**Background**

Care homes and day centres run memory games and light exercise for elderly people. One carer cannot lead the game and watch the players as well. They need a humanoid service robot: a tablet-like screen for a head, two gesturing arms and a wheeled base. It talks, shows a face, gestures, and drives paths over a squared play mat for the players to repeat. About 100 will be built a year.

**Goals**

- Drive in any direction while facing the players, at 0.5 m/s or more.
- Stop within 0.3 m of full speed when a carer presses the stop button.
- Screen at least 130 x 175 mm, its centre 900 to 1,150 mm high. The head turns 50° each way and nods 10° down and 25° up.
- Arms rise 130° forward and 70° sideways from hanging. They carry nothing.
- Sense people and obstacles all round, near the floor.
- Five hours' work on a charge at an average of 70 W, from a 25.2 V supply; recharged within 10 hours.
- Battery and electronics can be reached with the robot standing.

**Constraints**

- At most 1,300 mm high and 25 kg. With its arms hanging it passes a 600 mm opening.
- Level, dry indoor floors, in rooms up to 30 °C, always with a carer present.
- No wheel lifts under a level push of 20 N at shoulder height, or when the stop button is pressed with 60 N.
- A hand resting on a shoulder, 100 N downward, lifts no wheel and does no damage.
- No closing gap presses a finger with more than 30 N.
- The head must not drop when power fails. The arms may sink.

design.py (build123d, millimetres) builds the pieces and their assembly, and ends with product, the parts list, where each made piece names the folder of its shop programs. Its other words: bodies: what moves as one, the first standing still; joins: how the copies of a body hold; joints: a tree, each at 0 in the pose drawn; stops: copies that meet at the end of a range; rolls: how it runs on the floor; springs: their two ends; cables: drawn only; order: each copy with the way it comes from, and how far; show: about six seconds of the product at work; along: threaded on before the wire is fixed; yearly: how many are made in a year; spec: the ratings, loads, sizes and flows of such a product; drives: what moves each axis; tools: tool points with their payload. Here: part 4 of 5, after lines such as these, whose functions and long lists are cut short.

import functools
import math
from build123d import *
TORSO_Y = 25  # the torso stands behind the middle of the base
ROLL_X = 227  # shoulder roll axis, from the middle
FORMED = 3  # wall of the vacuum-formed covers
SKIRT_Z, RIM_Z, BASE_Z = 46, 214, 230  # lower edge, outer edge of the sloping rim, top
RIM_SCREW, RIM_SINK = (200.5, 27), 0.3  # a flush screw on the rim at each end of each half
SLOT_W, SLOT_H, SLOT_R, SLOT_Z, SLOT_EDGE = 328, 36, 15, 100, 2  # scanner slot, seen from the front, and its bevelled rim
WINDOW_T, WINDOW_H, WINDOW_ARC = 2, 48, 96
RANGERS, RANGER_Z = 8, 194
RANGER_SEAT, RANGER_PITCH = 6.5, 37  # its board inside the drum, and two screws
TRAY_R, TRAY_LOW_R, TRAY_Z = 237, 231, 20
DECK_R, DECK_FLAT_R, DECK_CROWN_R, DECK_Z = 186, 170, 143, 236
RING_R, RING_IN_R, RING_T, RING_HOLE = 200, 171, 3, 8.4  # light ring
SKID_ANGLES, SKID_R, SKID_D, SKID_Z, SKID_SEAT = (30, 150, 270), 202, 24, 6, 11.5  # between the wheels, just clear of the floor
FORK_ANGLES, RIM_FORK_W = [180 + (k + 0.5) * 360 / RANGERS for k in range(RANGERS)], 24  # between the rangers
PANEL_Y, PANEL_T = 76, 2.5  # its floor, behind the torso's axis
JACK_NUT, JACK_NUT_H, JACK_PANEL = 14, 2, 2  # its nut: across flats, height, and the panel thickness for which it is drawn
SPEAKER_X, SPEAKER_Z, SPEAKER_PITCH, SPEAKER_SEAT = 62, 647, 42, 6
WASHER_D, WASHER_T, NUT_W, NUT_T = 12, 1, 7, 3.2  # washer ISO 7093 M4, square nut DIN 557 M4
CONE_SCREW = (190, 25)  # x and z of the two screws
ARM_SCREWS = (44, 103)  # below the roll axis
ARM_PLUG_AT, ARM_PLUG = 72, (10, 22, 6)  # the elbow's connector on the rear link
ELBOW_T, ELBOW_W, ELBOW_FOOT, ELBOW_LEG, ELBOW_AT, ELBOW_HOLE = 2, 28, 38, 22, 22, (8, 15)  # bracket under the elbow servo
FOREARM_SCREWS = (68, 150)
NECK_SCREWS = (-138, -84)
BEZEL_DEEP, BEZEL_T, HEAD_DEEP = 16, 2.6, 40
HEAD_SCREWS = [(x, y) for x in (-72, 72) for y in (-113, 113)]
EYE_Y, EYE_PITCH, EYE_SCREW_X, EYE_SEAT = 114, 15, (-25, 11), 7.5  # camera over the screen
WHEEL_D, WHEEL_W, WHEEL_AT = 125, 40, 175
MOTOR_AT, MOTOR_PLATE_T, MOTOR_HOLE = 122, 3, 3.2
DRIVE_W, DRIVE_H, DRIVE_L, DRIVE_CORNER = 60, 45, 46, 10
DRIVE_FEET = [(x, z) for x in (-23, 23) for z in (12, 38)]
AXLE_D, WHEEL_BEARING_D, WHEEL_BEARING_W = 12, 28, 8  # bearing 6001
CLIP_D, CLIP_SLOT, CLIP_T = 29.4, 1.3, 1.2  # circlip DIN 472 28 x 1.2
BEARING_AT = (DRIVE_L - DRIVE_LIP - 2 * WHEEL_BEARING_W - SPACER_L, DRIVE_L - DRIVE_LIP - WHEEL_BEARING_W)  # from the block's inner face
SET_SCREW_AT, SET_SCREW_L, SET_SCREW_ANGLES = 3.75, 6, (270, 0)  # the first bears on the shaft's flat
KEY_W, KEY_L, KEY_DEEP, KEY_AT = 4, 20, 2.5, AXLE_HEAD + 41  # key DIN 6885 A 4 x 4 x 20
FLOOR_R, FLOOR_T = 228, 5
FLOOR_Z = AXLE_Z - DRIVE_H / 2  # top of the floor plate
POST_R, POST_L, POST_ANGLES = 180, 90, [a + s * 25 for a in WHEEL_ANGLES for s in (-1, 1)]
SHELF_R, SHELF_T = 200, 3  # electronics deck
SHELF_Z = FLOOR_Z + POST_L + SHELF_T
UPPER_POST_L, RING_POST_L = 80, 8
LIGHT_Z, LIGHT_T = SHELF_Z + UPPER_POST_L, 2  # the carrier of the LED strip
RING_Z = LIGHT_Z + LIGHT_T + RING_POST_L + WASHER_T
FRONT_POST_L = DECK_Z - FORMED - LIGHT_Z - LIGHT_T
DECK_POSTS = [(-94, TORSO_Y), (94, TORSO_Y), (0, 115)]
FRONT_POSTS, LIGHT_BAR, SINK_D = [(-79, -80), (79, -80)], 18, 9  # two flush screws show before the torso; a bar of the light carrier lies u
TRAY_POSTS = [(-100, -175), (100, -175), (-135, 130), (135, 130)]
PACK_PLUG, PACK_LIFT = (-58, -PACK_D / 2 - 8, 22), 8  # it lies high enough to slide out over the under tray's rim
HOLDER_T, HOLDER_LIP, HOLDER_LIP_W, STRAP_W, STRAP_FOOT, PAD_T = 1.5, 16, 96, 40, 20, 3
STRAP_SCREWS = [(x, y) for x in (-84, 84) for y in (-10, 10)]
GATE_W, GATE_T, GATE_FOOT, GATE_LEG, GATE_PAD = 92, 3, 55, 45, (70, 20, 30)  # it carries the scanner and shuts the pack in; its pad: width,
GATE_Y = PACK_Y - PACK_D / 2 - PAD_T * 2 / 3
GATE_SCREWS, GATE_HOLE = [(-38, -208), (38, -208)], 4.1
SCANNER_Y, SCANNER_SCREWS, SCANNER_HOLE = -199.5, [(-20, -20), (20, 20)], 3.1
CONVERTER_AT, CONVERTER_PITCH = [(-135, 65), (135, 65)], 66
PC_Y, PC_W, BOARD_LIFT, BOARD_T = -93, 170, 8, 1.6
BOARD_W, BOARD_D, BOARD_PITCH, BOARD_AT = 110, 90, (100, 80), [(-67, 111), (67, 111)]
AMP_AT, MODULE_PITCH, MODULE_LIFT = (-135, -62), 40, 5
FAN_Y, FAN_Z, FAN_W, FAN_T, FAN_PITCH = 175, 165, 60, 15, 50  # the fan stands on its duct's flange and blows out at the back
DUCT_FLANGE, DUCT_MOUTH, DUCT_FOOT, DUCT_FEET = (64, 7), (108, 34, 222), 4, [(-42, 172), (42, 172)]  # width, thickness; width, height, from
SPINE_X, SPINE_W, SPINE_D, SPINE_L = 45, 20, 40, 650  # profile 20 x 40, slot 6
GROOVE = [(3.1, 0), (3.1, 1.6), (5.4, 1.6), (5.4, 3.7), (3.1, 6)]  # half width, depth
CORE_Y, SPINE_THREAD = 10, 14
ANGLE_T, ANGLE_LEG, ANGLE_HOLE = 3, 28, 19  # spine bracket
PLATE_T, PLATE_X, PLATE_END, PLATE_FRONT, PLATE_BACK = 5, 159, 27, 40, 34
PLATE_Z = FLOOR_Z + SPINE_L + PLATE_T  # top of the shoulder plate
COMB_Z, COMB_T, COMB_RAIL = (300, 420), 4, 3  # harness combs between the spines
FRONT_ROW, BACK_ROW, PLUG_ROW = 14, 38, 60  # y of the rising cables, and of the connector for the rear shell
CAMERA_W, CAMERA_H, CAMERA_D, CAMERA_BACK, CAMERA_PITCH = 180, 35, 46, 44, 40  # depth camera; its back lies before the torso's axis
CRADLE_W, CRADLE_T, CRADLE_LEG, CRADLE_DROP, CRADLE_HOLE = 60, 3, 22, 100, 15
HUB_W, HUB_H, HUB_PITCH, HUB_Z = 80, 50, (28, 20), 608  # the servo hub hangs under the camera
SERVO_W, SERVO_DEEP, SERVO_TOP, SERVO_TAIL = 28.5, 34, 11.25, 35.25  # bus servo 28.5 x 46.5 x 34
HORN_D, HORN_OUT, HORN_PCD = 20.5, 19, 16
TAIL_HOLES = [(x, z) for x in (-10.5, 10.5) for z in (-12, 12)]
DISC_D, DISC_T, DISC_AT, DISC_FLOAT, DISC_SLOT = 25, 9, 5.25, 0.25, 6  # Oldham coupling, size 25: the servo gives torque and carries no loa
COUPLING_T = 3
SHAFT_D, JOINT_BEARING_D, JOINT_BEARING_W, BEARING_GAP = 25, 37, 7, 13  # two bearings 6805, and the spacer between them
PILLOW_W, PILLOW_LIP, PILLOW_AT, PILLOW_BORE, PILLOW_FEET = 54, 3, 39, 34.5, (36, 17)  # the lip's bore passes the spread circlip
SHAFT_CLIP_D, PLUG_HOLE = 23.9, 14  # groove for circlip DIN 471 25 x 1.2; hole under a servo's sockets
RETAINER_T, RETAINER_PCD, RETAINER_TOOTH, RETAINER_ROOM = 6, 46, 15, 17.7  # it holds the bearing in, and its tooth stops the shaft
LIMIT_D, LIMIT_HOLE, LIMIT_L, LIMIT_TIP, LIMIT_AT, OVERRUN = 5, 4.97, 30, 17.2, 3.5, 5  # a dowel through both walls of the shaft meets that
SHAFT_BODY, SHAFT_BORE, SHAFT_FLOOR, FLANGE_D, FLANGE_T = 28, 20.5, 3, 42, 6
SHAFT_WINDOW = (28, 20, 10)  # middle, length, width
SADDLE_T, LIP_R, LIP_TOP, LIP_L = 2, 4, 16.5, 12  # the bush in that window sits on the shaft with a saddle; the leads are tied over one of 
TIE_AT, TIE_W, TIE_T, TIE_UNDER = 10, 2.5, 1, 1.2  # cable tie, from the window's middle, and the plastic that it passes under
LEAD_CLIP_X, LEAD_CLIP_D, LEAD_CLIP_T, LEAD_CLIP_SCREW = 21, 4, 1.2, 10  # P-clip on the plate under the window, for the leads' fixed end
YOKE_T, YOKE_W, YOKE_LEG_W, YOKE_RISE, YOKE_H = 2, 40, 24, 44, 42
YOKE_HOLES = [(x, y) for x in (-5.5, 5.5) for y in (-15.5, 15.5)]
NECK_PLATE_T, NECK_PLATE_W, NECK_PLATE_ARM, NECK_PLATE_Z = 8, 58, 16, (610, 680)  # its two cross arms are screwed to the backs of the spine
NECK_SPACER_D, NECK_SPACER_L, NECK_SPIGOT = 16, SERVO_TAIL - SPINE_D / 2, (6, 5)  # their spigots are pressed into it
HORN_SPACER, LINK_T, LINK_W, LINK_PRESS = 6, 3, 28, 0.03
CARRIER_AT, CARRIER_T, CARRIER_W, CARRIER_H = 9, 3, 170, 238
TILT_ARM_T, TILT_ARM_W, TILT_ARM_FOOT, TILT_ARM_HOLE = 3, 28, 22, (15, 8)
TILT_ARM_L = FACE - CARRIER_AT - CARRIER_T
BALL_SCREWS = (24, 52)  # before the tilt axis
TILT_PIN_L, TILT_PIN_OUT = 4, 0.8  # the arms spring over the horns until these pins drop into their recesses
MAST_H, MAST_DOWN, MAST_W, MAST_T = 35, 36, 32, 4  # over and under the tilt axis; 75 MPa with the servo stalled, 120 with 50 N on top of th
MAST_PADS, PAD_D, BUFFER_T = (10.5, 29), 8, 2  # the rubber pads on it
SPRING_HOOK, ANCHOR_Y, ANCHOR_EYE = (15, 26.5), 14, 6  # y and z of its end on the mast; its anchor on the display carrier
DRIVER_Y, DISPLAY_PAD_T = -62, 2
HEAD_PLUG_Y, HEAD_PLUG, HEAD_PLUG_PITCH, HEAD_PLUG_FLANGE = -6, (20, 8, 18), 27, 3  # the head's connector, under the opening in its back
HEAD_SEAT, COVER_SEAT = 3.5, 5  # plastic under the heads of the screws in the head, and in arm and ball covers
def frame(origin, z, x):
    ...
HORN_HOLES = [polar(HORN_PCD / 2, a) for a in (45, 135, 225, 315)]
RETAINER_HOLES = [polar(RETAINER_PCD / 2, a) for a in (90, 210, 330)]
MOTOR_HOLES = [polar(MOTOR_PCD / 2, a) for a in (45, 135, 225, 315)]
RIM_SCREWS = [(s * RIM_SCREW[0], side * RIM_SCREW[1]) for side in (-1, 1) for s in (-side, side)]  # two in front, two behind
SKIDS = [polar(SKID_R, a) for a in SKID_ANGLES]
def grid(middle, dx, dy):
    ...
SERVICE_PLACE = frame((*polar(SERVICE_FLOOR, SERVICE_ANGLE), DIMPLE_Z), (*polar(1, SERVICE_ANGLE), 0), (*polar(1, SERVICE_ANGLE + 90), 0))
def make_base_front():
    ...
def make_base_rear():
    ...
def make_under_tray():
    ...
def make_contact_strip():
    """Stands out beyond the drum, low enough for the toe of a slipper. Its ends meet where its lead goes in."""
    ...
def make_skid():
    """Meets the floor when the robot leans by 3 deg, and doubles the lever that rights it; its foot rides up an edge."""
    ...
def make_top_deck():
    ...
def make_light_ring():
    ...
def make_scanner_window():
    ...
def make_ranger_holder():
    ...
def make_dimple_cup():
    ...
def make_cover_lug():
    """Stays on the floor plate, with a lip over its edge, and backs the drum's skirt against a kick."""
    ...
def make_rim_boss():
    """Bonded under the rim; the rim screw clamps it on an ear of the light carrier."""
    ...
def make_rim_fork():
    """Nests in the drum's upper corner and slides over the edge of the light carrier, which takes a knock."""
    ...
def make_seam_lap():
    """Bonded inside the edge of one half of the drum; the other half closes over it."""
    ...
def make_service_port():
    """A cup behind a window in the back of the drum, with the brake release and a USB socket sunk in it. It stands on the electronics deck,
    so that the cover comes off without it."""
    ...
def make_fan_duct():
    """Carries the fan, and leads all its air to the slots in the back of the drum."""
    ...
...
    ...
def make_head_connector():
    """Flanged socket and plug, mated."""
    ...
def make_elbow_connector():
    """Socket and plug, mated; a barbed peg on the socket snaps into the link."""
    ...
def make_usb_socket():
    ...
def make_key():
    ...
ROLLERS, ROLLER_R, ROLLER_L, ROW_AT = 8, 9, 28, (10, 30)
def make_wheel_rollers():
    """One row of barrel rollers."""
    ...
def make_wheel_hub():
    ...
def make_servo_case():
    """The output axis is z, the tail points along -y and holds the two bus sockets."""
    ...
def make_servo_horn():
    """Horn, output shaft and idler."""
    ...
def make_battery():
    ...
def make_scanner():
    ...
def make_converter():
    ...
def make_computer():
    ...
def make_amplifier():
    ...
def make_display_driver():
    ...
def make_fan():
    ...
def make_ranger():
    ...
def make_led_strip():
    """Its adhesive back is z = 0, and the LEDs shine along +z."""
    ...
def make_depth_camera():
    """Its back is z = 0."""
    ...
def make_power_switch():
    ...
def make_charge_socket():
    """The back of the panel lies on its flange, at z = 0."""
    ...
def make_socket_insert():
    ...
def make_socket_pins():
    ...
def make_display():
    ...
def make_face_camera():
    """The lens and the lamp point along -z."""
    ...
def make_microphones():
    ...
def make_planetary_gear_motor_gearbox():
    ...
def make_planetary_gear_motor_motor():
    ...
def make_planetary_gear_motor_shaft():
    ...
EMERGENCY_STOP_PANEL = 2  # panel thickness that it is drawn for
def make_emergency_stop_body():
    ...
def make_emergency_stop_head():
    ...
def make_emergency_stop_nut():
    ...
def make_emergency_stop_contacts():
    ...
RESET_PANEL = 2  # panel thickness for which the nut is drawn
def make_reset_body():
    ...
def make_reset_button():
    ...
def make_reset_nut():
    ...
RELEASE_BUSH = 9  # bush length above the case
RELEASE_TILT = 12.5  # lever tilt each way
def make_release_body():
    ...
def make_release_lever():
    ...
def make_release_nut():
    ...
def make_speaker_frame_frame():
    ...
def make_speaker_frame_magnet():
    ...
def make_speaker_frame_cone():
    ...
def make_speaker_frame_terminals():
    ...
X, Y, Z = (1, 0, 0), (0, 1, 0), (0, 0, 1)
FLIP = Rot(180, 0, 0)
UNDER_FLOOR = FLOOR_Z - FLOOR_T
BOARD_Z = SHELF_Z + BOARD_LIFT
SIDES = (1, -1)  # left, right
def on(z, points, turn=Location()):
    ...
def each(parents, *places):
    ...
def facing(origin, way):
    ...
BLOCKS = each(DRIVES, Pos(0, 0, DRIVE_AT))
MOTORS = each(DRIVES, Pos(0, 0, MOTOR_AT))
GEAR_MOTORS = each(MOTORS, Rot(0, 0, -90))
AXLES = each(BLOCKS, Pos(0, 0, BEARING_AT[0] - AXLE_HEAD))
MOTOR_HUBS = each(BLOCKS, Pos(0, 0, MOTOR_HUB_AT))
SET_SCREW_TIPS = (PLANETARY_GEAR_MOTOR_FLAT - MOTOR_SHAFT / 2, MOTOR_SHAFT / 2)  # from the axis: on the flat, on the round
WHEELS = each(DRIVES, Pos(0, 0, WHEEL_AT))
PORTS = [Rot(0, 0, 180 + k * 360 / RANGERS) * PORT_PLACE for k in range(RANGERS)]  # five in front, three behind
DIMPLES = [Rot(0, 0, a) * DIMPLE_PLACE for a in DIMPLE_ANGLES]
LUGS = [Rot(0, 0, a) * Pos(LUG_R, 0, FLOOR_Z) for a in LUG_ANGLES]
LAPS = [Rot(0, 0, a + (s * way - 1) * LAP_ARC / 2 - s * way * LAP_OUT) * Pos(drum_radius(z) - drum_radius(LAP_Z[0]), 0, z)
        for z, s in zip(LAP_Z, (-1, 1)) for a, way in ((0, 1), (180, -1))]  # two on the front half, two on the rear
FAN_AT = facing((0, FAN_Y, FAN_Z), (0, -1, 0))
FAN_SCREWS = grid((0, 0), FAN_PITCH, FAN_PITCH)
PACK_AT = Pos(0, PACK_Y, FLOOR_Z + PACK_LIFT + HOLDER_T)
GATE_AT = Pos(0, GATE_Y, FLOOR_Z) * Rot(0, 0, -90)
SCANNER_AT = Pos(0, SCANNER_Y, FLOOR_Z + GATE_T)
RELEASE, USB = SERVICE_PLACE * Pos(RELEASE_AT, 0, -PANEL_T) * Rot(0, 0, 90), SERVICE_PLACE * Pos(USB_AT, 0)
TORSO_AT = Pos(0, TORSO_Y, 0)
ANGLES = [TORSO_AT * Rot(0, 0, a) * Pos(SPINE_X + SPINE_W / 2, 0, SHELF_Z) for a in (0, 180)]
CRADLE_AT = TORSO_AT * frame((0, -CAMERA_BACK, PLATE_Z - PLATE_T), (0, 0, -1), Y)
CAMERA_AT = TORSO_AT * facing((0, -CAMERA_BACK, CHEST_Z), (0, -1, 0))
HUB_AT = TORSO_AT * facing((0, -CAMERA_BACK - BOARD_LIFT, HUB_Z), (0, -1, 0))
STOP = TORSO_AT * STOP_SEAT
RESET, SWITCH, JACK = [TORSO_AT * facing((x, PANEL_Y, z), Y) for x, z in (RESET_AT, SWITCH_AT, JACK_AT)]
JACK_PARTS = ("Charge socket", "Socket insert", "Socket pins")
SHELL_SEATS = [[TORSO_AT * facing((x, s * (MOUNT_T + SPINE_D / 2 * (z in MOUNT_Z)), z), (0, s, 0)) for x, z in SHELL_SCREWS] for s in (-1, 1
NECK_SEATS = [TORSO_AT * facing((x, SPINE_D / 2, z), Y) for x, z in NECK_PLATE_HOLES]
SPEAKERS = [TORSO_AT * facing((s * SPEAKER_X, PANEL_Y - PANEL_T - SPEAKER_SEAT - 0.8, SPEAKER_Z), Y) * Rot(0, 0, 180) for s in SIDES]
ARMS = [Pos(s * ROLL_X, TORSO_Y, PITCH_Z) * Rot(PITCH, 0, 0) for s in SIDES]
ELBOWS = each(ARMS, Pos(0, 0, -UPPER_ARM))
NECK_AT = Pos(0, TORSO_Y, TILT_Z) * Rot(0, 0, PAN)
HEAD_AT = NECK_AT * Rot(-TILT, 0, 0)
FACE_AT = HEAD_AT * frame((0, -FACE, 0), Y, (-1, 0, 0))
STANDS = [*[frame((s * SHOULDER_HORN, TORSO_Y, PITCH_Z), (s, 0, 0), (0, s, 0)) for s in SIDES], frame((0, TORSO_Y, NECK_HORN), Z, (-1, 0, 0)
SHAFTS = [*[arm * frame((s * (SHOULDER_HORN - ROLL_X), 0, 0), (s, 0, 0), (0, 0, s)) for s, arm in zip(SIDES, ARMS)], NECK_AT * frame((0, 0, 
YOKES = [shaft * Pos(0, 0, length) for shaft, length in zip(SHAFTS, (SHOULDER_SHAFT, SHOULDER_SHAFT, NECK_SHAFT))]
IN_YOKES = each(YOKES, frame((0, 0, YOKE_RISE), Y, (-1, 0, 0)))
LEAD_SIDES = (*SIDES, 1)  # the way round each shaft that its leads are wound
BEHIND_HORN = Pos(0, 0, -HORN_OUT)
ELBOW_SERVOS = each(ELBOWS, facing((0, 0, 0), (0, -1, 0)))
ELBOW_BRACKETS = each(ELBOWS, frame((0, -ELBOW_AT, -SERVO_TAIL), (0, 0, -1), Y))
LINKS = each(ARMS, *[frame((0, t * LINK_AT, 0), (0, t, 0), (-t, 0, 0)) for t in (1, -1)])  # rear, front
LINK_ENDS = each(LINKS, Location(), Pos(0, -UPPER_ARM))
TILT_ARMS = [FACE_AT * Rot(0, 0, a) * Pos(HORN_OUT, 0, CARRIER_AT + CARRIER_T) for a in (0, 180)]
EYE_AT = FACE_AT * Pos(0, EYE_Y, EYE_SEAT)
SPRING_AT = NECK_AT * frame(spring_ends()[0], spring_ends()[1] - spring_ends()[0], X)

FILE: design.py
STOP_PADS = [NECK_AT * facing((s * MAST_PADS[0], y, MAST_PADS[1]), (0, way, 0)) for y, way in ((MAST_Y + MAST_T, -1), (MAST_Y, 1)) for s in SIDES]  # down, up
MAST_AT = NECK_AT * frame((0, MAST_Y, 0), Y, (-1, 0, 0))
LEAD_CLIPS = [stand * frame((s * LEAD_CLIP_X, -SERVO_TAIL, SHAFT_WINDOW[0]), Y, (0, 0, -1)) for s, stand in zip(LEAD_SIDES, STANDS)]


def under_plate(stands, thickness, holes):
    return each(stands, *[facing((x, -SERVO_TAIL - thickness, z), (0, -1, 0)) for x, z in holes])


# name: standard, places. Machine screws in the wheel drives and in the joints go in with medium thread locker.
SCREWS = {
    "Motor screw": ("ISO7380 M3x8", each(MOTORS, *on(MOTOR_PLATE_T, MOTOR_HOLES))),
    "Motor plate screw": ("ISO4762 M4x12", each(MOTORS, *on(0, DRIVE_EARS, FLIP))),
    "Set screw": (f"ISO4026 M4x{SET_SCREW_L}", each(MOTOR_HUBS, *[Rot(0, 0, a) * facing((tip + SET_SCREW_L, 0, SET_SCREW_AT), X) for a, tip in zip(SET_SCREW_ANGLES, SET_SCREW_TIPS)])),
    "Wheel screw": ("ISO7380 M5x10", each(WHEELS, Pos(0, 0, WHEEL_W + 1))),
    "Drive screw": ("ISO4762 M5x16", each(BLOCKS, *[facing((x, -DRIVE_H / 2 - FLOOR_T, z), (0, -1, 0)) for x, z in DRIVE_FEET])),
    "Strap screw": ("ISO7380 M4x8", each([PACK_AT], *on(HOLDER_T, STRAP_SCREWS))),
    "Scanner screw": ("ISO7380 M3x8", each([SCANNER_AT], *on(-GATE_T, SCANNER_SCREWS, FLIP))),
    "Gate screw": ("ISO4762 M4x8", on(FLOOR_Z + GATE_T, GATE_SCREWS)),
    "Skid screw": ("ISO4762 M5x16", on(UNDER_FLOOR - SKID_SEAT, SKIDS, FLIP)),
    "Port screw": ("ISO7380 M4x10", on(SHELF_Z + DUCT_FOOT, SERVICE_HOLES)),
    "Rim screw": ("ISO10642 M4x20", on(BASE_Z - RIM_SINK, RIM_SCREWS)),
    "Converter screw": ("ISO7380 M4x8", on(FLOOR_Z + 3, CONVERTER_HOLES)),
    "Board screw": ("ISO7380 M3x6", on(BOARD_Z + BOARD_T, PC_HOLES + BOARD_HOLES)),
    "Hub screw": ("ISO7380 M3x6", each([HUB_AT], *on(BOARD_T, grid((0, 0), *HUB_PITCH)))),
    "Module screw": ("ISO7380 M3x10", on(SHELF_Z + MODULE_LIFT + BOARD_T, MODULE_HOLES)),
    "Fan screw": ("ISO7380 M4x20", each([FAN_AT], *on(FAN_T, FAN_SCREWS))),
    "Duct screw": ("ISO7380 M4x10", on(SHELF_Z + DUCT_FOOT, DUCT_FEET)),
    "Spine screw": ("ISO4762 M5x16", each([TORSO_AT], *on(UNDER_FLOOR, SPINE_CORES, FLIP), *on(PLATE_Z, SPINE_CORES))),
    "Bracket screw": ("ISO7380 M4x8", on(SHELF_Z + ANGLE_T, ANGLE_HOLES) + each(ANGLES, *[facing((ANGLE_T, y, ANGLE_HOLE), X) for y in (-CORE_Y, CORE_Y)])),
    "Comb screw": ("ISO7380 M4x8", [TORSO_AT * facing((s * SPINE_X, SPINE_D / 2 + COMB_RAIL, z), Y) for z in COMB_Z for s in SIDES]),
    "Ring screw": ("ISO7380 M4x6", on(RING_Z, POSTS)),
    "Ranger screw": ("TAPPING 2.2x6.5", each(PORTS, *[Pos(s * RANGER_PITCH / 2, 0, -RANGER_SEAT - BOARD_T) * FLIP for s in SIDES])),
    "Deck screw": ("ISO7380 M4x10", on(DECK_Z, DECK_POSTS)),
    "Front deck screw": ("ISO10642 M4x10", on(DECK_Z, FRONT_POSTS)),
    "Lug screw": ("ISO4762 M4x10", each(LUGS, Pos(0, 0, -FLOOR_T) * FLIP)),
    "Tray screw": ("ISO7380 M4x10", on(TRAY_Z, TRAY_POSTS, FLIP)),
    "Shell screw": ("ISO4762 M4x60", each(SHELL_SEATS[1][:4], Pos(0, 0, WASHER_T))),
    "Top shell screw": ("ISO4762 M4x20", each(SHELL_SEATS[1][4:], Pos(0, 0, WASHER_T))),
    "Camera screw": ("ISO7380 M3x8", [CAMERA_AT * Pos(s * CAMERA_PITCH / 2, 0, -CRADLE_T) * FLIP for s in SIDES]),
    "Cradle screw": ("ISO7380 M3x8", [CRADLE_AT * Pos(CRADLE_HOLE, s * CAMERA_PITCH / 2, CRADLE_T) for s in SIDES]),
    "Speaker screw": ("TAPPING 2.9x6.5", each(SPEAKERS, *on(0, grid((0, 0), SPEAKER_PITCH, SPEAKER_PITCH), FLIP))),
    "Pitch servo screw": ("ISO4762 M2.5x8", under_plate(STANDS[:2], PLATE_T, SERVO_FEET)),
    "Pan servo screw": ("ISO4762 M2.5x12", under_plate(STANDS[2:], NECK_PLATE_T, SERVO_FEET)),
    "Shoulder block screw": ("ISO4762 M4x12", under_plate(STANDS[:2], PLATE_T, BLOCK_FEET)),
    "Neck block screw": ("ISO4762 M4x16", under_plate(STANDS[2:], NECK_PLATE_T, BLOCK_FEET)),
    "Neck plate screw": ("ISO4762 M4x28", each(NECK_SEATS, Pos(0, 0, NECK_SPACER_L + NECK_PLATE_T + WASHER_T))),
    "Clip screw": ("ISO7380 M4x8", each(LEAD_CLIPS, Pos(LEAD_CLIP_SCREW, 0, 2 * LEAD_CLIP_T))),
    "Retainer screw": ("ISO7380 M3x12", each(STANDS, *on(SHAFT_SHOULDER + RETAINER_T, RETAINER_HOLES))),
    "Shaft screw": ("ISO4762 M2x6", each(SHAFTS, *on(COUPLING_T, HORN_HOLES))),
    "Yoke screw": ("ISO7380 M3x8", each(YOKES, *on(YOKE_T, YOKE_HOLES))),
    "Yoke side screw": ("ISO7380 M2.5x6", [place * facing((s * MAST_Y, y, z), (s, 0, 0)) for k, place in enumerate(YOKES) for s, y, z in YOKE_SIDE_HOLES if k < 2 or s > 0]),
    "Mast screw": ("ISO4762 M2.5x10", each([MAST_AT], *on(MAST_T, MAST_HOLES))),
    "Link screw": ("ISO4762 M2x12", each(LINK_ENDS, *on(LINK_T, HORN_HOLES))),
    "Shoulder cover screw": ("TAPPING 2.9x13", [arm * facing((s * (CONE_SCREW[0] - ROLL_X), -4, t * CONE_SCREW[1]), (0, -1, 0)) for s, arm in zip(SIDES, ARMS) for t in (1, -1)]),
    "Arm cover screw": ("ISO7380 M3x8", each(LINKS, *[Pos(0, -y, LINK_T + COVER_SEAT) for y in ARM_SCREWS])),
    "Elbow servo screw": ("ISO7380 M2.5x6", each(ELBOWS, *on(-SERVO_TAIL - ELBOW_T, TAIL_HOLES, FLIP))),
    "Elbow bracket screw": ("TAPPING 2.9x9.5", each(ELBOWS, *[facing((x, ELBOW_T - ELBOW_AT, z), Y) for x, z in ELBOW_SCREWS])),
    "Forearm screw": ("TAPPING 2.9x13", each(ELBOWS, *[facing((0, 4, -z), Y) for z in FOREARM_SCREWS])),
    "Neck cover screw": ("ISO7380 M3x8", [NECK_AT * facing((s * (SHAFT_BODY / 2 + 5), 0, z), (s, 0, 0)) for s in SIDES for z in NECK_SCREWS]),
    "Fin screw": ("TAPPING 2.9x13", [NECK_AT * facing((4, *FIN_SCREW), X)]),
    "Tilt horn screw": ("ISO4762 M2x6", each(TILT_ARMS, *[Pos(TILT_ARM_T, 0, TILT_ARM_L) * Rot(0, 90, 0) * Pos(x, y) for x, y in HORN_HOLES])),
    "Tilt arm screw": ("ISO7380 M3x6", each([FACE_AT], *on(CARRIER_AT + CARRIER_T + TILT_ARM_T, TILT_ARM_SCREWS))),
    "Ball screw": ("ISO7380 M3x8", each(TILT_ARMS, *[facing((TILT_ARM_T + COVER_SEAT, 0, TILT_ARM_L - y), X) for y in BALL_SCREWS])),
    "Driver screw": ("ISO7380 M3x10", each([FACE_AT], *on(CARRIER_AT + CARRIER_T + MODULE_LIFT + BOARD_T, DRIVER_SCREWS))),
    "Connector screw": ("ISO7380 M3x6", each([FACE_AT], *on(CARRIER_AT + CARRIER_T + HEAD_PLUG_FLANGE, HEAD_PLUG_SCREWS))),
    "Face camera screw": ("TAPPING 2.2x6.5", [EYE_AT * Pos(x, 0, BOARD_T) for x in EYE_SCREW_X]),
    "Head screw": ("TAPPING 2.9x13", each([FACE_AT], *on(CARRIER_AT + CARRIER_T + HEAD_SEAT, HEAD_SCREWS))),
}

PLACES = {
    **{name: places for name, (_, places) in SCREWS.items()},
    "Floor plate": [Pos(0, 0, UNDER_FLOOR)],
    "Drive block": BLOCKS, "Motor plate": MOTORS, "Gearbox": GEAR_MOTORS, "Wheel motor": GEAR_MOTORS, "Motor shaft": GEAR_MOTORS, "Axle": AXLES, "Wheel hub": WHEELS,
    "Motor hub": MOTOR_HUBS, "Motor coupling disc": each(BLOCKS, Pos(0, 0, MOTOR_DISC_AT)),
    "Wheel bearing outer": each(BLOCKS, *[Pos(0, 0, z) for z in BEARING_AT]),
    "Wheel bearing inner": each(BLOCKS, *[Pos(0, 0, z) for z in BEARING_AT]),
    "Circlip": each(BLOCKS, Pos(0, 0, BEARING_AT[0] - CLIP_T)),
    "Axle spacer": each(BLOCKS, *[Pos(0, 0, z + WHEEL_BEARING_W) for z in BEARING_AT]),
    "Key": each(AXLES, frame((0, KEY_DEEP - AXLE_D / 2, KEY_AT), (0, -1, 0), Z)),
    "Wheel rollers": each(WHEELS, *[Pos(0, 0, z) * Rot(0, 0, k * 180 / ROLLERS) for k, z in enumerate(ROW_AT)]),
    "Wheel washer": each(WHEELS, Pos(0, 0, WHEEL_W)),
    "Battery tray": [PACK_AT * Pos(0, 0, -HOLDER_T) * Rot(0, 0, 90)], "Battery": [PACK_AT], "Battery strap": [PACK_AT], "Battery post": on(FLOOR_Z, PACK_POSTS),
    "Battery gate": [GATE_AT], "Battery pad": [facing((0, GATE_Y, FLOOR_Z + GATE_PAD[2]), Y)],
    "Clinch nut": on(SHELF_Z - SHELF_T, DECK_NUTS, FLIP), "Skid": on(SKID_Z, SKIDS),
    "Service port": [SERVICE_PLACE], "USB socket": [USB], "Release switch": [RELEASE], "Release lever": [RELEASE], "Release nut": [RELEASE * Pos(0, 0, PANEL_T)],
    "Laser scanner": [SCANNER_AT], "Converter": on(FLOOR_Z, CONVERTER_AT),
    "Post": on(FLOOR_Z, POSTS), "Upper post": on(SHELF_Z, POSTS), "Deck post": on(SHELF_Z, DECK_POSTS), "Tray post": on(UNDER_FLOOR, TRAY_POSTS, FLIP),
    "Electronics deck": [Pos(0, 0, SHELF_Z - SHELF_T)], "Board post": on(SHELF_Z, PC_HOLES + BOARD_HOLES) + each([HUB_AT], *on(-BOARD_LIFT, grid((0, 0), *HUB_PITCH))),
    "Computer": [Pos(0, PC_Y, BOARD_Z)], "Power board": on(BOARD_Z, BOARD_AT[:1]), "Drive board": on(BOARD_Z, BOARD_AT[1:]),
    "Servo hub": [HUB_AT], "Amplifier": on(SHELF_Z, [AMP_AT]), "Fan": [FAN_AT], "Fan duct": [Location()],
    "Spine": [Pos(s * SPINE_X, TORSO_Y, FLOOR_Z) for s in SIDES], "Spine bracket": ANGLES,
    "Hammer nut": each(ANGLES, *[facing((-GROOVE[1][1], y, ANGLE_HOLE), X) for y in (-CORE_Y, CORE_Y)]),
    "Comb nut": [TORSO_AT * frame((s * SPINE_X, SPINE_D / 2 - GROOVE[1][1], z), Y, Z) for s in SIDES for z in COMB_Z],
    "Neck nut": each(NECK_SEATS, Pos(0, 0, -GROOVE[1][1]) * Rot(0, 0, -90)), "Neck spacer": NECK_SEATS,
    "Neck washer": each(NECK_SEATS, Pos(0, 0, NECK_SPACER_L + NECK_PLATE_T)),
    "Harness comb": [Pos(0, TORSO_Y, z) for z in COMB_Z], "Panel connector": [Pos(0, PLUG_ROW, COMB_Z[1])],
    "Light carrier": [Pos(0, 0, LIGHT_Z)], "LED strip": [Pos(0, 0, LIGHT_Z + LIGHT_T)], "Ring post": on(LIGHT_Z + LIGHT_T, POSTS),
    "Carrier nut": on(LIGHT_Z, FRONT_POSTS + RIM_SCREWS, FLIP), "Front post": on(LIGHT_Z + LIGHT_T, FRONT_POSTS),
    "Ring washer": on(RING_Z - WASHER_T, POSTS), "Light ring": [Pos(0, 0, RING_Z)], "Top deck": [Location()],
    "Base front": [Location()], "Base rear": [Location()], "Under tray": [Location()], "Contact strip": [Location()],
    "Scanner window": [Pos(0, 0, SLOT_Z) * Rot(0, 0, -90 - WINDOW_ARC / 2)],
    "Ranger holder": PORTS, "Ranger": each(PORTS, Pos(0, 0, -RANGER_SEAT)), "Dimple cup": DIMPLES, "Cover lug": LUGS,
    "Rim fork": [Rot(0, 0, a) * Pos(RING_R, 0, LIGHT_Z) for a in FORK_ANGLES], "Seam lap": LAPS,
    "Rim boss": [Pos(x, y, LIGHT_Z + LIGHT_T) * Rot(0, 0, math.degrees(math.atan2(y, x))) for x, y in RIM_SCREWS],
    "Insert": each(LUGS, FLIP) + each([FAN_AT], *on(0, FAN_SCREWS)),
    "Torso front": [TORSO_AT], "Torso rear": [TORSO_AT], "Chest surround": [TORSO_AT], "Service panel": [TORSO_AT], "Stop panel": [TORSO_AT],
    **{f"{level} mount": [TORSO_AT, TORSO_AT * Rot(0, 0, 180)] for level in ("Lower", "Upper", "Top")},
    "Shell washer": SHELL_SEATS[0] + SHELL_SEATS[1], "Shell nut": each(SHELL_SEATS[0], Pos(0, 0, WASHER_T)),
    "Reset button body": [RESET], "Reset button": [RESET], "Reset button nut": [RESET * Pos(0, 0, RESET_PANEL - PANEL_T)],
    "Stop button body": [STOP], "Stop button head": [STOP], "Stop button contacts": [STOP * Rot(0, 0, 90)], "Stop button nut": [STOP * Pos(0, 0, EMERGENCY_STOP_PANEL - PANEL_T)],
    "Power switch": [SWITCH], **{name: [JACK * Pos(0, 0, -PANEL_T)] for name in JACK_PARTS}, "Socket nut": [JACK * Pos(0, 0, -JACK_PANEL)],
    "Loudspeaker frame": SPEAKERS, "Loudspeaker magnet": SPEAKERS, "Loudspeaker cone": SPEAKERS, "Loudspeaker terminals": SPEAKERS,
    "Shoulder plate": [TORSO_AT * Pos(0, 0, PLATE_Z - PLATE_T)], "Neck plate": [TORSO_AT * facing((0, SERVO_TAIL + NECK_PLATE_T, 0), (0, -1, 0))],
    "Camera cradle": [CRADLE_AT], "Depth camera": [CAMERA_AT],
    "Bearing block": each(STANDS, Pos(0, 0, PILLOW_AT)),
    "Joint bearing outer": each(STANDS, *[Pos(0, 0, z) for z in JOINT_BEARING_AT]),
    "Joint bearing inner": each(STANDS, *[Pos(0, 0, z) for z in JOINT_BEARING_AT]),
    "Joint spacer": each(STANDS, Pos(0, 0, JOINT_BEARING_AT[0] + JOINT_BEARING_W)), "Coupling hub": SHAFTS, "Coupling disc": each(SHAFTS, Pos(0, 0, DISC_AT)),
    "Shoulder retainer": [STANDS[0] * Pos(0, 0, SHAFT_SHOULDER), STANDS[1] * Pos(0, 0, SHAFT_SHOULDER + RETAINER_T) * Rot(0, 180, 0)],
    "Neck retainer": [STANDS[2] * Pos(0, 0, SHAFT_SHOULDER)], "Shaft circlip": each(SHAFTS, Pos(0, 0, JOINT_BEARING_AT[0] - CLIP_T)),
    "Shoulder shaft": SHAFTS[:2], "Neck shaft": SHAFTS[2:], "Yoke": YOKES[:2], "Neck yoke": YOKES[2:], "Grommet": YOKES, "Neck mast": [MAST_AT],

    "Limit pin": each(SHAFTS, facing((0, LIMIT_TIP - LIMIT_L, SHAFT_SHOULDER + LIMIT_AT), Y)), "Lead bush": SHAFTS, "Lead clip": LEAD_CLIPS,
    "Cable tie": [shaft * Pos(s * TIE_AT, -LIP_TOP, SHAFT_WINDOW[0]) for s, shaft in zip(LEAD_SIDES, SHAFTS)],
    "Elbow connector": each(LINKS[::2], Pos(0, -ARM_PLUG_AT)), "Head connector": [FACE_AT * Pos(0, HEAD_PLUG_Y, CARRIER_AT + CARRIER_T)],
    "Shoulder cable bush": under_plate(STANDS[:2], PLATE_T, [(0, -HORN_OUT)]), "Neck cable bush": under_plate(STANDS[2:], NECK_PLATE_T, [(0, -HORN_OUT)]),
    "Elbow bracket": ELBOW_BRACKETS, "Stop pad": STOP_PADS, "Tilt pin": each(TILT_ARMS, facing((-TILT_PIN_OUT, 0, TILT_ARM_L), X)),
    "Balance spring": [SPRING_AT], "Spring anchor": [FACE_AT * Pos(0, ANCHOR_Y, CARRIER_AT + CARRIER_T)],
    "Servo case": each(STANDS[:2], BEHIND_HORN) + IN_YOKES,  # pitch, pitch, roll, roll, tilt
    "Servo horn": each(SHAFTS[:2], BEHIND_HORN) + IN_YOKES[:2] + [HEAD_AT * facing((0, 0, 0), X)],
    "Small servo case": ELBOW_SERVOS + [STANDS[2] * BEHIND_HORN],  # elbow, elbow, pan
    "Small servo horn": ELBOW_SERVOS + [SHAFTS[2] * BEHIND_HORN],
    "Arm link": LINKS, "Horn spacer": each(LINK_ENDS, Pos(0, 0, -HORN_SPACER)),
    "Shoulder front": [ARMS[0], ARMS[1] * Rot(0, 180, 0)], "Shoulder rear": [ARMS[0], ARMS[1] * Rot(0, 180, 0)],
    "Upper arm A": [ARMS[0], ARMS[1] * Rot(0, 0, 180)], "Upper arm B": [ARMS[0], ARMS[1] * Rot(0, 0, 180)],
    "Forearm front": ELBOWS, "Forearm rear": ELBOWS,
    "Neck left": [NECK_AT], "Neck right": [NECK_AT], "Microphones": [NECK_AT * Pos(0, FIN_Y - 2, FIN_TOP - 7)],
    "Ball left": [HEAD_AT], "Ball right": [HEAD_AT], "Tilt arm": TILT_ARMS,
    "Head bezel": [FACE_AT], "Head back": [FACE_AT], "Display": [FACE_AT * Pos(0, 0, BEZEL_T)], "Face camera": [EYE_AT],
    "Display pad": [FACE_AT * Pos(s * 77, 0, CARRIER_AT - DISPLAY_PAD_T) for s in SIDES], "Display carrier": [FACE_AT * Pos(0, 0, CARRIER_AT)],
    "Display driver": [FACE_AT * Pos(0, DRIVER_Y, CARRIER_AT + CARRIER_T) * Rot(0, 0, 90)],
}


def placed(name, piece=None):
    return [place * (make_screw(SCREWS[name][0]) if piece is None else piece) for place in PLACES[name]]


if __name__ == "__main__":
    assembly = Compound(children=[
        *placed("Floor plate", make_floor_plate()),  # Floor plate
        *placed("Drive block", make_drive_block()),  # Drive block
        *placed("Motor plate", make_motor_plate()),  # Motor plate
        *placed("Gearbox", make_planetary_gear_motor_gearbox()),  # Gearbox
        *placed("Wheel motor", make_planetary_gear_motor_motor()),  # Wheel motor
        *placed("Motor shaft", make_planetary_gear_motor_shaft()),  # Motor shaft
        *placed("Motor hub", make_motor_hub()),  # Motor hub
        *placed("Motor coupling disc", make_motor_coupling_disc()),  # Motor coupling disc
        *placed("Axle", make_axle()),  # Axle
        *placed("Wheel hub", make_wheel_hub()),  # Wheel hub
        *placed("Wheel bearing outer", make_ring(WHEEL_BEARING_D, 17.7, WHEEL_BEARING_W)),  # Wheel bearing outer
        *placed("Wheel bearing inner", make_ring(17.1, AXLE_D, WHEEL_BEARING_W)),  # Wheel bearing inner
        *placed("Circlip", make_circlip()),  # Circlip
        *placed("Axle spacer", make_axle_spacer()),  # Axle spacer
        *placed("Key", make_key()),  # Key
        *placed("Wheel rollers", make_wheel_rollers()),  # Wheel rollers
        *placed("Wheel washer", make_ring(15, 5.3, 1)),  # Wheel washer
        *placed("Battery tray", make_battery_tray()),  # Battery tray
        *placed("Battery", make_battery()),  # Battery
        *placed("Battery strap", make_battery_strap()),  # Battery strap
        *placed("Battery pad", make_battery_pad()),  # Battery pad
        *placed("Battery post", make_standoff(4, PACK_LIFT, 8)),  # Battery post
        *placed("Battery gate", make_battery_gate()),  # Battery gate
        *placed("Skid", make_skid()),  # Skid
        *placed("Clinch nut", make_clinch_nut()),  # Clinch nut
        *placed("Laser scanner", make_scanner()),  # Laser scanner
        *placed("Converter", make_converter()),  # Converter
        *placed("Post", make_standoff(4, POST_L, 8)),  # Post
        *placed("Upper post", make_standoff(4, UPPER_POST_L, 8)),  # Upper post
        *placed("Ring post", make_standoff(4, RING_POST_L, 8)),  # Ring post
        *placed("Deck post", make_standoff(4, DECK_Z - FORMED - SHELF_Z, 8)),  # Deck post
        *placed("Tray post", make_standoff(4, UNDER_FLOOR - TRAY_Z - FORMED, 8)),  # Tray post
        *placed("Electronics deck", make_electronics_deck()),  # Electronics deck
        *placed("Board post", make_standoff(3, BOARD_LIFT, 6)),  # Board post
        *placed("Computer", make_computer()),  # Computer
        *placed("Power board", make_power_board()),  # Power board
        *placed("Drive board", make_drive_board()),  # Drive board
        *placed("Servo hub", make_servo_hub()),  # Servo hub
        *placed("Amplifier", make_amplifier()),  # Amplifier
        *placed("Fan", make_fan()),  # Fan
        *placed("Fan duct", make_fan_duct()),  # Fan duct
        *placed("Service port", make_service_port()),  # Service port
        *placed("USB socket", make_usb_socket()),  # USB socket
        *placed("Release switch", make_release_body()),  # Release switch
        *placed("Release lever", make_release_lever()),  # Release lever
        *placed("Release nut", make_release_nut()),  # Release nut
        *placed("Spine", make_spine()),  # Spine
        *placed("Spine bracket", make_spine_bracket()),  # Spine bracket
        *placed("Hammer nut", make_hammer_nut()),  # Hammer nut
        *placed("Comb nut", make_hammer_nut()),  # Comb nut
        *placed("Neck nut", make_hammer_nut()),  # Neck nut
        *placed("Harness comb", make_harness_comb()),  # Harness comb
        *placed("Panel connector", make_panel_connector()),  # Panel connector
        *placed("Ring washer", make_ring(WASHER_D, 4.3, WASHER_T)),  # Ring washer
        *placed("Light ring", make_light_ring()),  # Light ring
        *placed("Light carrier", make_light_carrier()),  # Light carrier
        *placed("Carrier nut", make_clinch_nut()),  # Carrier nut
        *placed("Front post", make_standoff(4, FRONT_POST_L, 8)),  # Front post
        *placed("LED strip", make_led_strip()),  # LED strip
        *placed("Top deck", make_top_deck()),  # Top deck
        *placed("Base front", make_base_front()),  # Base front
        *placed("Base rear", make_base_rear()),  # Base rear
        *placed("Under tray", make_under_tray()),  # Under tray
        *placed("Contact strip", make_contact_strip()),  # Contact strip
        *placed("Scanner window", make_scanner_window()),  # Scanner window
        *placed("Ranger holder", make_ranger_holder()),  # Ranger holder
        *placed("Ranger", make_ranger()),  # Ranger
        *placed("Dimple cup", make_dimple_cup()),  # Dimple cup
        *placed("Cover lug", make_cover_lug()),  # Cover lug
        *placed("Rim fork", make_rim_fork()),  # Rim fork
        *placed("Rim boss", make_rim_boss()),  # Rim boss
        *placed("Seam lap", make_seam_lap()),  # Seam lap
        *placed("Insert", make_insert()),  # Insert
        *placed("Torso front", make_torso_front()),  # Torso front
        *placed("Torso rear", make_torso_rear()),  # Torso rear
        *placed("Chest surround", make_chest_surround()),  # Chest surround
        *placed("Service panel", make_service_panel()),  # Service panel
        *placed("Stop panel", make_stop_panel()),  # Stop panel
        *placed("Lower mount", make_lower_mount()),  # Lower mount
        *placed("Upper mount", make_upper_mount()),  # Upper mount
        *placed("Top mount", make_top_mount()),  # Top mount
        *placed("Shell washer", make_ring(WASHER_D, 4.3, WASHER_T)),  # Shell washer
        *placed("Shell nut", make_square_nut()),  # Shell nut
        *placed("Stop button body", make_emergency_stop_body()),  # Stop button body
        *placed("Stop button head", make_emergency_stop_head()),  # Stop button head
        *placed("Stop button contacts", make_emergency_stop_contacts()),  # Stop button contacts
        *placed("Stop button nut", make_emergency_stop_nut()),  # Stop button nut
        *placed("Reset button body", make_reset_body()),  # Reset button body
        *placed("Reset button", make_reset_button()),  # Reset button
        *placed("Reset button nut", make_reset_nut()),  # Reset button nut
        *placed("Power switch", make_power_switch()),  # Power switch
        *placed("Charge socket", make_charge_socket()),  # Charge socket
        *placed("Socket insert", make_socket_insert()),  # Socket insert
        *placed("Socket pins", make_socket_pins()),  # Socket pins
        *placed("Socket nut", make_thin_nut()),  # Socket nut
        *placed("Loudspeaker frame", make_speaker_frame_frame()),  # Loudspeaker frame
        *placed("Loudspeaker magnet", make_speaker_frame_magnet()),  # Loudspeaker magnet
        *placed("Loudspeaker cone", make_speaker_frame_cone()),  # Loudspeaker cone
        *placed("Loudspeaker terminals", make_speaker_frame_terminals()),  # Loudspeaker terminals
        *placed("Shoulder plate", make_shoulder_plate()),  # Shoulder plate
        *placed("Neck plate", make_neck_plate()),  # Neck plate
        *placed("Neck spacer", make_neck_spacer()),  # Neck spacer
        *placed("Neck washer", make_ring(WASHER_D, 4.3, WASHER_T)),  # Neck washer
        *placed("Camera cradle", make_camera_cradle()),  # Camera cradle
        *placed("Depth camera", make_depth_camera()),  # Depth camera
        *placed("Bearing block", make_bearing_block()),  # Bearing block
        *placed("Joint bearing outer", make_ring(JOINT_BEARING_D, 29.4, JOINT_BEARING_W)),  # Joint bearing outer
        *placed("Joint bearing inner", make_ring(28.8, SHAFT_D, JOINT_BEARING_W)),  # Joint bearing inner
        *placed("Joint spacer", make_joint_spacer()),  # Joint spacer
        *placed("Coupling hub", make_coupling_hub()),  # Coupling hub
        *placed("Coupling disc", make_coupling_disc()),  # Coupling disc
        *placed("Shoulder retainer", make_shoulder_retainer()),  # Shoulder retainer
        *placed("Neck retainer", make_neck_retainer()),  # Neck retainer
        *placed("Shaft circlip", make_shaft_circlip()),  # Shaft circlip
        *placed("Shoulder shaft", make_shoulder_shaft()),  # Shoulder shaft
        *placed("Neck shaft", make_neck_shaft()),  # Neck shaft
        *placed("Limit pin", make_limit_pin()),  # Limit pin
        *placed("Lead bush", make_lead_bush()),  # Lead bush
        *placed("Cable tie", make_cable_tie()),  # Cable tie
        *placed("Lead clip", make_lead_clip()),  # Lead clip
        *placed("Yoke", make_yoke()),  # Yoke
        *placed("Neck yoke", make_neck_yoke()),  # Neck yoke
        *placed("Neck mast", make_neck_mast()),  # Neck mast
        *placed("Stop pad", make_stop_pad()),  # Stop pad
        *placed("Grommet", make_grommet()),  # Grommet
        *placed("Shoulder cable bush", make_bush(PLUG_HOLE, PLATE_T + 1, 20)),  # Shoulder cable bush
        *placed("Neck cable bush", make_bush(PLUG_HOLE, NECK_PLATE_T + 1, 20)),  # Neck cable bush
        *placed("Servo case", make_servo_case()),  # Servo case
        *placed("Servo horn", make_servo_horn()),  # Servo horn
        *placed("Small servo case", make_servo_case()),  # Small servo case
        *placed("Small servo horn", make_servo_horn()),  # Small servo horn
        *placed("Arm link", make_arm_link()),  # Arm link
        *placed("Horn spacer", make_horn_spacer()),  # Horn spacer
        *placed("Elbow connector", make_elbow_connector()),  # Elbow connector
        *placed("Elbow bracket", make_elbow_bracket()),  # Elbow bracket
        *placed("Shoulder front", make_shoulder_front()),  # Shoulder front
        *placed("Shoulder rear", make_shoulder_rear()),  # Shoulder rear
        *placed("Upper arm A", make_upper_arm_a()),  # Upper arm A
        *placed("Upper arm B", make_upper_arm_b()),  # Upper arm B
        *placed("Forearm front", make_forearm_front()),  # Forearm front
        *placed("Forearm rear", make_forearm_rear()),  # Forearm rear
        *placed("Neck left", make_neck_left()),  # Neck left
        *placed("Neck right", make_neck_right()),  # Neck right
        *placed("Microphones", make_microphones()),  # Microphones
        *placed("Ball left", make_ball_left()),  # Ball left
        *placed("Ball right", make_ball_right()),  # Ball right
        *placed("Tilt arm", make_tilt_arm()),  # Tilt arm
        *placed("Tilt pin", make_dowel_pin()),  # Tilt pin
        *placed("Balance spring", make_balance_spring()),  # Balance spring
        *placed("Spring anchor", make_spring_anchor()),  # Spring anchor
        *placed("Head bezel", make_head_bezel()),  # Head bezel
        *placed("Head back", make_head_back()),  # Head back
        *placed("Display", make_display()),  # Display
        *placed("Face camera", make_face_camera()),  # Face camera
        *placed("Display pad", make_display_pad()),  # Display pad
        *placed("Display carrier", make_display_carrier()),  # Display carrier
        *placed("Display driver", make_display_driver()),  # Display driver
        *placed("Head connector", make_head_connector()),  # Head connector
        *placed("Motor screw"),  # Motor screw
        *placed("Motor plate screw"),  # Motor plate screw
        *placed("Set screw"),  # Set screw
        *placed("Wheel screw"),  # Wheel screw
        *placed("Drive screw"),  # Drive screw
        *placed("Strap screw"),  # Strap screw
        *placed("Scanner screw"),  # Scanner screw
        *placed("Gate screw"),  # Gate screw
        *placed("Skid screw"),  # Skid screw
        *placed("Port screw"),  # Port screw
        *placed("Rim screw"),  # Rim screw
        *placed("Converter screw"),  # Converter screw
        *placed("Board screw"),  # Board screw
        *placed("Hub screw"),  # Hub screw
        *placed("Module screw"),  # Module screw
        *placed("Fan screw"),  # Fan screw
        *placed("Duct screw"),  # Duct screw
        *placed("Spine screw"),  # Spine screw
        *placed("Bracket screw"),  # Bracket screw
        *placed("Comb screw"),  # Comb screw
        *placed("Ring screw"),  # Ring screw
        *placed("Ranger screw"),  # Ranger screw
        *placed("Deck screw"),  # Deck screw
        *placed("Front deck screw"),  # Front deck screw
        *placed("Lug screw"),  # Lug screw
        *placed("Tray screw"),  # Tray screw
        *placed("Shell screw"),  # Shell screw
        *placed("Top shell screw"),  # Top shell screw
        *placed("Camera screw"),  # Camera screw
        *placed("Cradle screw"),  # Cradle screw
        *placed("Speaker screw"),  # Speaker screw
        *placed("Pitch servo screw"),  # Pitch servo screw
        *placed("Pan servo screw"),  # Pan servo screw
        *placed("Shoulder block screw"),  # Shoulder block screw
        *placed("Neck block screw"),  # Neck block screw
        *placed("Neck plate screw"),  # Neck plate screw
        *placed("Clip screw"),  # Clip screw
        *placed("Retainer screw"),  # Retainer screw
        *placed("Shaft screw"),  # Shaft screw
        *placed("Yoke screw"),  # Yoke screw
        *placed("Yoke side screw"),  # Yoke side screw
        *placed("Mast screw"),  # Mast screw
        *placed("Link screw"),  # Link screw
        *placed("Shoulder cover screw"),  # Shoulder cover screw
        *placed("Arm cover screw"),  # Arm cover screw
        *placed("Elbow servo screw"),  # Elbow servo screw
        *placed("Elbow bracket screw"),  # Elbow bracket screw
        *placed("Forearm screw"),  # Forearm screw
        *placed("Neck cover screw"),  # Neck cover screw
        *placed("Fin screw"),  # Fin screw
        *placed("Tilt horn screw"),  # Tilt horn screw
        *placed("Tilt arm screw"),  # Tilt arm screw
        *placed("Ball screw"),  # Ball screw
        *placed("Driver screw"),  # Driver screw
        *placed("Connector screw"),  # Connector screw
        *placed("Face camera screw"),  # Face camera screw
        *placed("Head screw"),  # Head screw
    ])


# ================================================================ The product


def copies(name, *numbers):
    return [f"{name}-{n}" for n in numbers or range(1, len(PLACES[name]) + 1)]


def share(k, parts, *names):
    """The k-th of so many equal shares of each piece's copies."""
    return [copy for name in names for size in [len(PLACES[name]) // parts] for copy in copies(name)[k * size:(k + 1) * size]]


def point(place, *at):
    return [round(v, 3) for v in (place * Pos(*at or (0, 0, 0))).position]


def way(place, local):
    return [round(v, 5) for v in (place * Pos(*local)).position - place.position]


def put(names, side=Z, travel=40):
    """Steps that bring these copies in from a side of their own; those that come the same way share a step."""
    steps = {}
    for copy in copies(names) if isinstance(names, str) else names:
        name, _, n = copy.rpartition("-")
        steps.setdefault(tuple(way(PLACES[name][int(n) - 1], side)), []).append(copy)
    return [{"put": some, "from": list(come), "travel": travel} for come, some in steps.items()]


def aside(name, first, steps, come, travel):
    """A group that is built on the bench round its first copies, and then brought in."""
    return [{"group": name, "steps": [{"put": first}, *steps]}, {"put": ["@" + name], "from": list(come), "travel": travel}]


BACK, AHEAD, BELOW = Y, (0, -1, 0), (0, 0, -1)
SPEAKER_PARTS = [f"Loudspeaker {part}" for part in ("frame", "magnet", "cone", "terminals")]


def drive_steps(k):
    """Hub and disc go onto the motor on the bench, with PTFE grease in the slots. The wheel is turned until the axle's tenon meets the disc's slot, and the motor is pushed home."""
    def own(*names):
        return share(k, 3, *names)

    inner, outer = [[f"Wheel bearing {ring}-{2 * k + n}" for ring in ("outer", "inner")] for n in (1, 2)]
    motor = aside(f"motor {k + 1}", own("Gearbox", "Wheel motor", "Motor shaft"), [
        *put(own("Motor plate")), *put(own("Motor screw")), *put(own("Motor hub")), *put(own("Set screw")), *put(own("Motor coupling disc"))], way(DRIVES[k], BELOW), 40)
    return aside(f"drive {k + 1}", own("Drive block"), [
        *put(outer, BELOW, 50), *put(own("Axle spacer")[:1], BELOW, 50), *put(inner, BELOW), *put(own("Circlip"), BELOW), *put(own("Axle"), BELOW, 100),
        *put(own("Axle spacer")[1:], Z, 60), *put(own("Key")), *put(own("Wheel hub", "Wheel rollers"), Z, 60), *put(own("Wheel washer")), *put(own("Wheel screw")),
        *motor, *put(own("Motor plate screw"), Z, 20)], way(DRIVES[k], Z), 240)


def ranger_steps(numbers):
    return [step for n in numbers for step in (*put(share(n - 1, RANGERS, "Ranger holder"), BELOW, 30), *put(share(n - 1, RANGERS, "Ranger"), BELOW, 30),
                                               *put(share(n - 1, RANGERS, "Ranger screw"), Z, 20))]


def lug_steps():
    return [step for n in range(1, len(LUGS) + 1) for step in aside(f"lug {n}", copies("Cover lug", n), put(copies("Insert", n)), Z, 30)]


def base_steps(k):
    """The front half of the drum (0) or the rear half (1)."""
    return [*ranger_steps(((1, 2, 3, 4, 5), (6, 7, 8))[k]), *put(share(k, 2, "Rim fork", "Seam lap"), (-1, 0, 0), 30), *put(share(k, 2, "Rim boss"), (-1, 0, 0), 30)]


def mount_steps(k):
    """The mounts of the front shell (0) or of the rear one (1)."""
    def loose(n):
        return [{"put": some, "from": list(Z), "travel": 30} for some in [share(3 * k + n, 6, "Shell washer"), share(n, 3, "Shell nut")][:2 - k]]

    return [step for n, level in enumerate(("Lower", "Upper", "Top"))
            for step in aside(f"{level.lower()} mount {k + 1}", copies(f"{level} mount", k + 1), loose(n), (BACK, AHEAD)[k], 130)]


def joint_steps(k, bush, servo, servo_screws, shaft, retainer, block_screws):
    """The bearings are pressed into the block by their outer rings and the retainer is screwed on. The shaft is then pressed through, against a sleeve
    under the first inner ring, and its tenon enters the disc as the block slides into place."""
    def own(*names):
        return share(k, 3, *names)

    inner, outer = [[f"Joint bearing {ring}-{2 * k + n}" for ring in ("outer", "inner")] for n in (1, 2)]
    outward = way(STANDS[k], Z)
    drive = aside(f"joint servo {k + 1}", servo, [*put(own("Coupling hub")), *put(own("Shaft screw")), *put(own("Coupling disc"))], way(STANDS[k], Y), 60)
    cartridge = aside(f"joint block {k + 1}", own("Bearing block"), [
        *put(inner), *put(own("Joint spacer")), *put(outer), {"put": retainer, "from": outward, "travel": 20}, *put(own("Retainer screw")),
        *aside(f"joint shaft {k + 1}", shaft, put(own("Limit pin")), outward, 80), *put(own("Shaft circlip"), BELOW),
        *put(own("Lead bush"), AHEAD), {"put": own("Cable tie"), "in_place": "tied"}], outward, 70)
    return [*put(bush), *drive, *put(servo_screws), *cartridge, *put(block_screws), *put(own("Lead clip"), Z, 15), *put(own("Clip screw"))]


def side_screws(k):
    return copies("Yoke side screw")[k * len(YOKE_SIDE_HOLES):(k + 1) * len(YOKE_SIDE_HOLES)]


def yoke_steps(k, yoke):
    servo = [f"Servo {part}-{k + 3}" for part in ("case", "horn")]
    return [*aside(f"yoke {k + 1}", [yoke], put(share(k, 3, "Grommet"), BELOW, 20), way(YOKES[k], Z), 40), *put(share(k, 3, "Yoke screw"), Z, 90),
            {"put": servo, "from": way(YOKES[k], Z), "travel": 90}, *put(side_screws(k))]


def arm_steps(k):
    def own(*names):
        return share(k, 2, *names)

    def link(n, come):
        return aside(f"link {n}", copies("Arm link", n), put(share(n - 1, 4, "Horn spacer") + own("Elbow connector") * (n % 2), BELOW), come, 40)

    back, ahead, screws = way(ARMS[k], BACK), way(ARMS[k], AHEAD), own("Link screw")  # rear at the shoulder and elbow, then front
    forearm = aside(f"forearm {k + 1}", own("Forearm front"), [
        *aside(f"elbow servo {k + 1}", copies("Small servo case", k + 1) + copies("Small servo horn", k + 1), [*put(own("Elbow bracket")), *put(own("Elbow servo screw"))], back, 70),
        *put(own("Elbow bracket screw"), Z, 60), *put(own("Forearm rear"), BACK, 70), *put(own("Forearm screw"), Z, 60)], ahead, 110)
    return [*put(own("Shoulder front"), AHEAD, 70), *put(own("Shoulder rear"), BACK, 70), *put(own("Shoulder cover screw"), Z, 60),
            *link(2 * k + 1, back), *put(screws[:4]), *forearm, *put(screws[4:8]), *link(2 * k + 2, ahead), *put(screws[8:]),
            *put(own("Upper arm A"), AHEAD, 60), *put(own("Upper arm B"), BACK, 60), *put(own("Arm cover screw"))]


DECK_BOARD_POSTS = len(PC_HOLES + BOARD_HOLES)
# The base is closed before shoulders, arms and head go on, and nothing is screwed from below after that. Covers are plugged in and out while they stand
# off, on their service loops. With the robot standing, each half of the drum slides off once its two rim screws are out: the rear one bares the fuses, the
# pack's plug and the boards, whose screws take a short key under the top deck, and the front one the computer and the gate. With the gate's two screws
# out, the pack slides out forward. A wheel drive slides out along its axle.
# The leads of roll and elbow are threaded through their shafts before the yokes go on, and lie in place when the shoulder covers close. Forearm and head
# come closed, with their own leads: the elbow is plugged on the rear link before the upper arm is shut, the head through its back before the ball is.
ORDER = [
    {"put": ["Floor plate-1"]}, *put("Converter"), *put("Converter screw"), *put("Post"), *put("Tray post"), *lug_steps(), *put("Lug screw"),
    *put("Battery post"), *put("Battery tray"), *put("Battery strap"), *put("Strap screw"),
    *aside("electronics", ["Electronics deck-1"], [
        *put("Clinch nut"), *put(copies("Board post")[:DECK_BOARD_POSTS]), *put(["Computer-1", "Power board-1", "Drive board-1", "Amplifier-1"]),
        *put("Board screw"), *put("Module screw"),
        *aside("fan", ["Fan duct-1"], [*put(copies("Insert")[len(LUGS):]), *put("Fan"), *put("Fan screw")], Z, 80), *put("Duct screw", Z, 80),
        *aside("service port", ["Service port-1"], [
            {"put": ["Release switch-1", "Release lever-1"], "path": [way(RELEASE, (0, 0, -RELEASE_BUSH - 0.5)), way(RELEASE * Rot(0, -RELEASE_TILT, 0), (0, 0, -25))]},
            *put("Release nut")], Z, 60),
        *put("Port screw"), *put("USB socket", Z, 60)], Z, 60),
    *put("Upper post"),
    *[step for k in range(2) for step in aside(f"spine {k + 1}", copies("Spine", k + 1), [
        *put(share(k, 2, "Hammer nut"), (-1, 0, 0), 140), *[step for nut in share(k, 2, "Comb nut", "Neck nut") for step in put([nut], X, 420)]], Z, 220)],
    *put(share(0, 2, "Spine screw")), *put("Spine bracket", Z, 100), *put("Bracket screw", Z, 15), *put("Deck post"),
    *aside("light", ["Light carrier-1"], [*put("Carrier nut"), *put("Front post"), *put("LED strip")], Z, 500),
    *put("Ring post"), *put("Ring washer"), *put("Ring screw"), *put("Light ring", Z, 500),
    *put("Top deck", Z, 500), *put("Deck screw"), *put("Front deck screw"),
    *put("Harness comb", BACK, 60), *put("Comb screw"), *put("Panel connector"),  # its plug comes with the rear shell
    *[step for k in range(3) for step in drive_steps(k)], *put("Drive screw"),
    *put("Skid", BELOW), *put("Skid screw"), *aside("under tray", ["Under tray-1"], put("Contact strip", BELOW, 30), BELOW, 60), *put("Tray screw"),
    *put("Battery", AHEAD, 200),
    {"group": "gate", "steps": [{"put": ["Battery gate-1"]}, *put("Battery pad"), *put("Laser scanner"), *put("Scanner screw")]},
    {"put": ["@gate"], "path": [[0, 0, 8], [0, -100, 0]]}, *put("Gate screw"),
    *aside("base rear", ["Base rear-1"], base_steps(1), BACK, 260),
    *aside("base front", ["Base front-1"], [*put("Scanner window", (-1, -1, 0), 60), *put("Dimple cup", BELOW, 30), *base_steps(0)], AHEAD, 260), *put("Rim screw"),
    *aside("shoulder frame", ["Shoulder plate-1"], [
        *[step for k in range(2) for step in joint_steps(
            k, share(k, 2, "Shoulder cable bush"), copies("Servo case", k + 1) + copies("Servo horn", k + 1), share(k, 2, "Pitch servo screw"), share(k, 2, "Shoulder shaft"),
            share(k, 2, "Shoulder retainer"), share(k, 2, "Shoulder block screw"))],
        *aside("depth camera", ["Camera cradle-1"], [
            *put("Depth camera"), *put("Camera screw"), *put(copies("Board post")[DECK_BOARD_POSTS:]), *put("Servo hub"), *put("Hub screw")], BELOW, 60),
        *put("Cradle screw")], Z, 130),
    *put(share(1, 2, "Spine screw")),
    *aside("neck drive", ["Neck plate-1"], [*put("Neck spacer", BELOW), *joint_steps(
        2, "Neck cable bush", ["Small servo case-3", "Small servo horn-3"], "Pan servo screw", ["Neck shaft-1"], ["Neck retainer-1"], "Neck block screw")], BACK, 100),
    *[step for n in range(1, len(NECK_SEATS) + 1) for step in aside(f"neck screw {n}", copies("Neck plate screw", n), put(copies("Neck washer", n), BELOW), BACK, 40)],
    *yoke_steps(0, "Yoke-1"), *yoke_steps(1, "Yoke-2"), *yoke_steps(2, "Neck yoke-1"),
    *aside("mast", ["Neck mast-1"], put("Stop pad", BELOW, 15), way(MAST_AT, Z), 40), *put("Mast screw"), *arm_steps(0), *arm_steps(1),
    *aside("head", ["Head bezel-1"], [
        *put("Display"), *put("Face camera"), *put("Face camera screw"),
        *aside("carrier", ["Display carrier-1"], [
            *put("Display pad", BELOW), *put("Spring anchor"), *put("Head connector"), *put("Connector screw"),
            *[step for n in (1, 2) for step in aside(f"tilt arm {n}", copies("Tilt arm", n), put(copies("Tilt pin", n)), way(FACE_AT, Z), 40)],
            *put("Tilt arm screw"), *put("Display driver"), *put("Driver screw")], way(FACE_AT, Z), 40),
        *put("Head back", Z, 130), *put("Head screw")], way(FACE_AT, BELOW), 130),
    *put("Tilt horn screw"), {"put": ["Balance spring-1"], "from": list(Z), "travel": 40}, *put("Ball left", X, 60), *put("Ball right", (-1, 0, 0), 60), *put("Ball screw"),
    *aside("neck right", ["Neck right-1"], put("Microphones", X), way(NECK_AT, (-1, 0, 0)), 120), *put("Neck left", X, 120), *put("Neck cover screw"), *put("Fin screw"),
    *aside("torso front", ["Torso front-1"], [*put("Chest surround", BACK, 130), *mount_steps(0)], AHEAD, 200),
    *aside("torso rear", ["Torso rear-1"], [
        *aside("service panel", ["Service panel-1"], [
            *put(["Reset button body-1", "Reset button-1"]), *put("Reset button nut", BELOW), *put("Power switch"),
            *put(share(0, 1, *JACK_PARTS), BELOW), *put("Socket nut"), *put(share(0, 1, *SPEAKER_PARTS), BELOW), *put("Speaker screw")], AHEAD, 130),
        *put("Stop panel", AHEAD, 130), *put(["Stop button body-1", "Stop button head-1"]), *put("Stop button nut", BELOW), *put("Stop button contacts", BELOW),
        *mount_steps(1)], BACK, 350),
    *put("Shell screw", Z, 150), *put("Top shell screw", Z, 150),
]
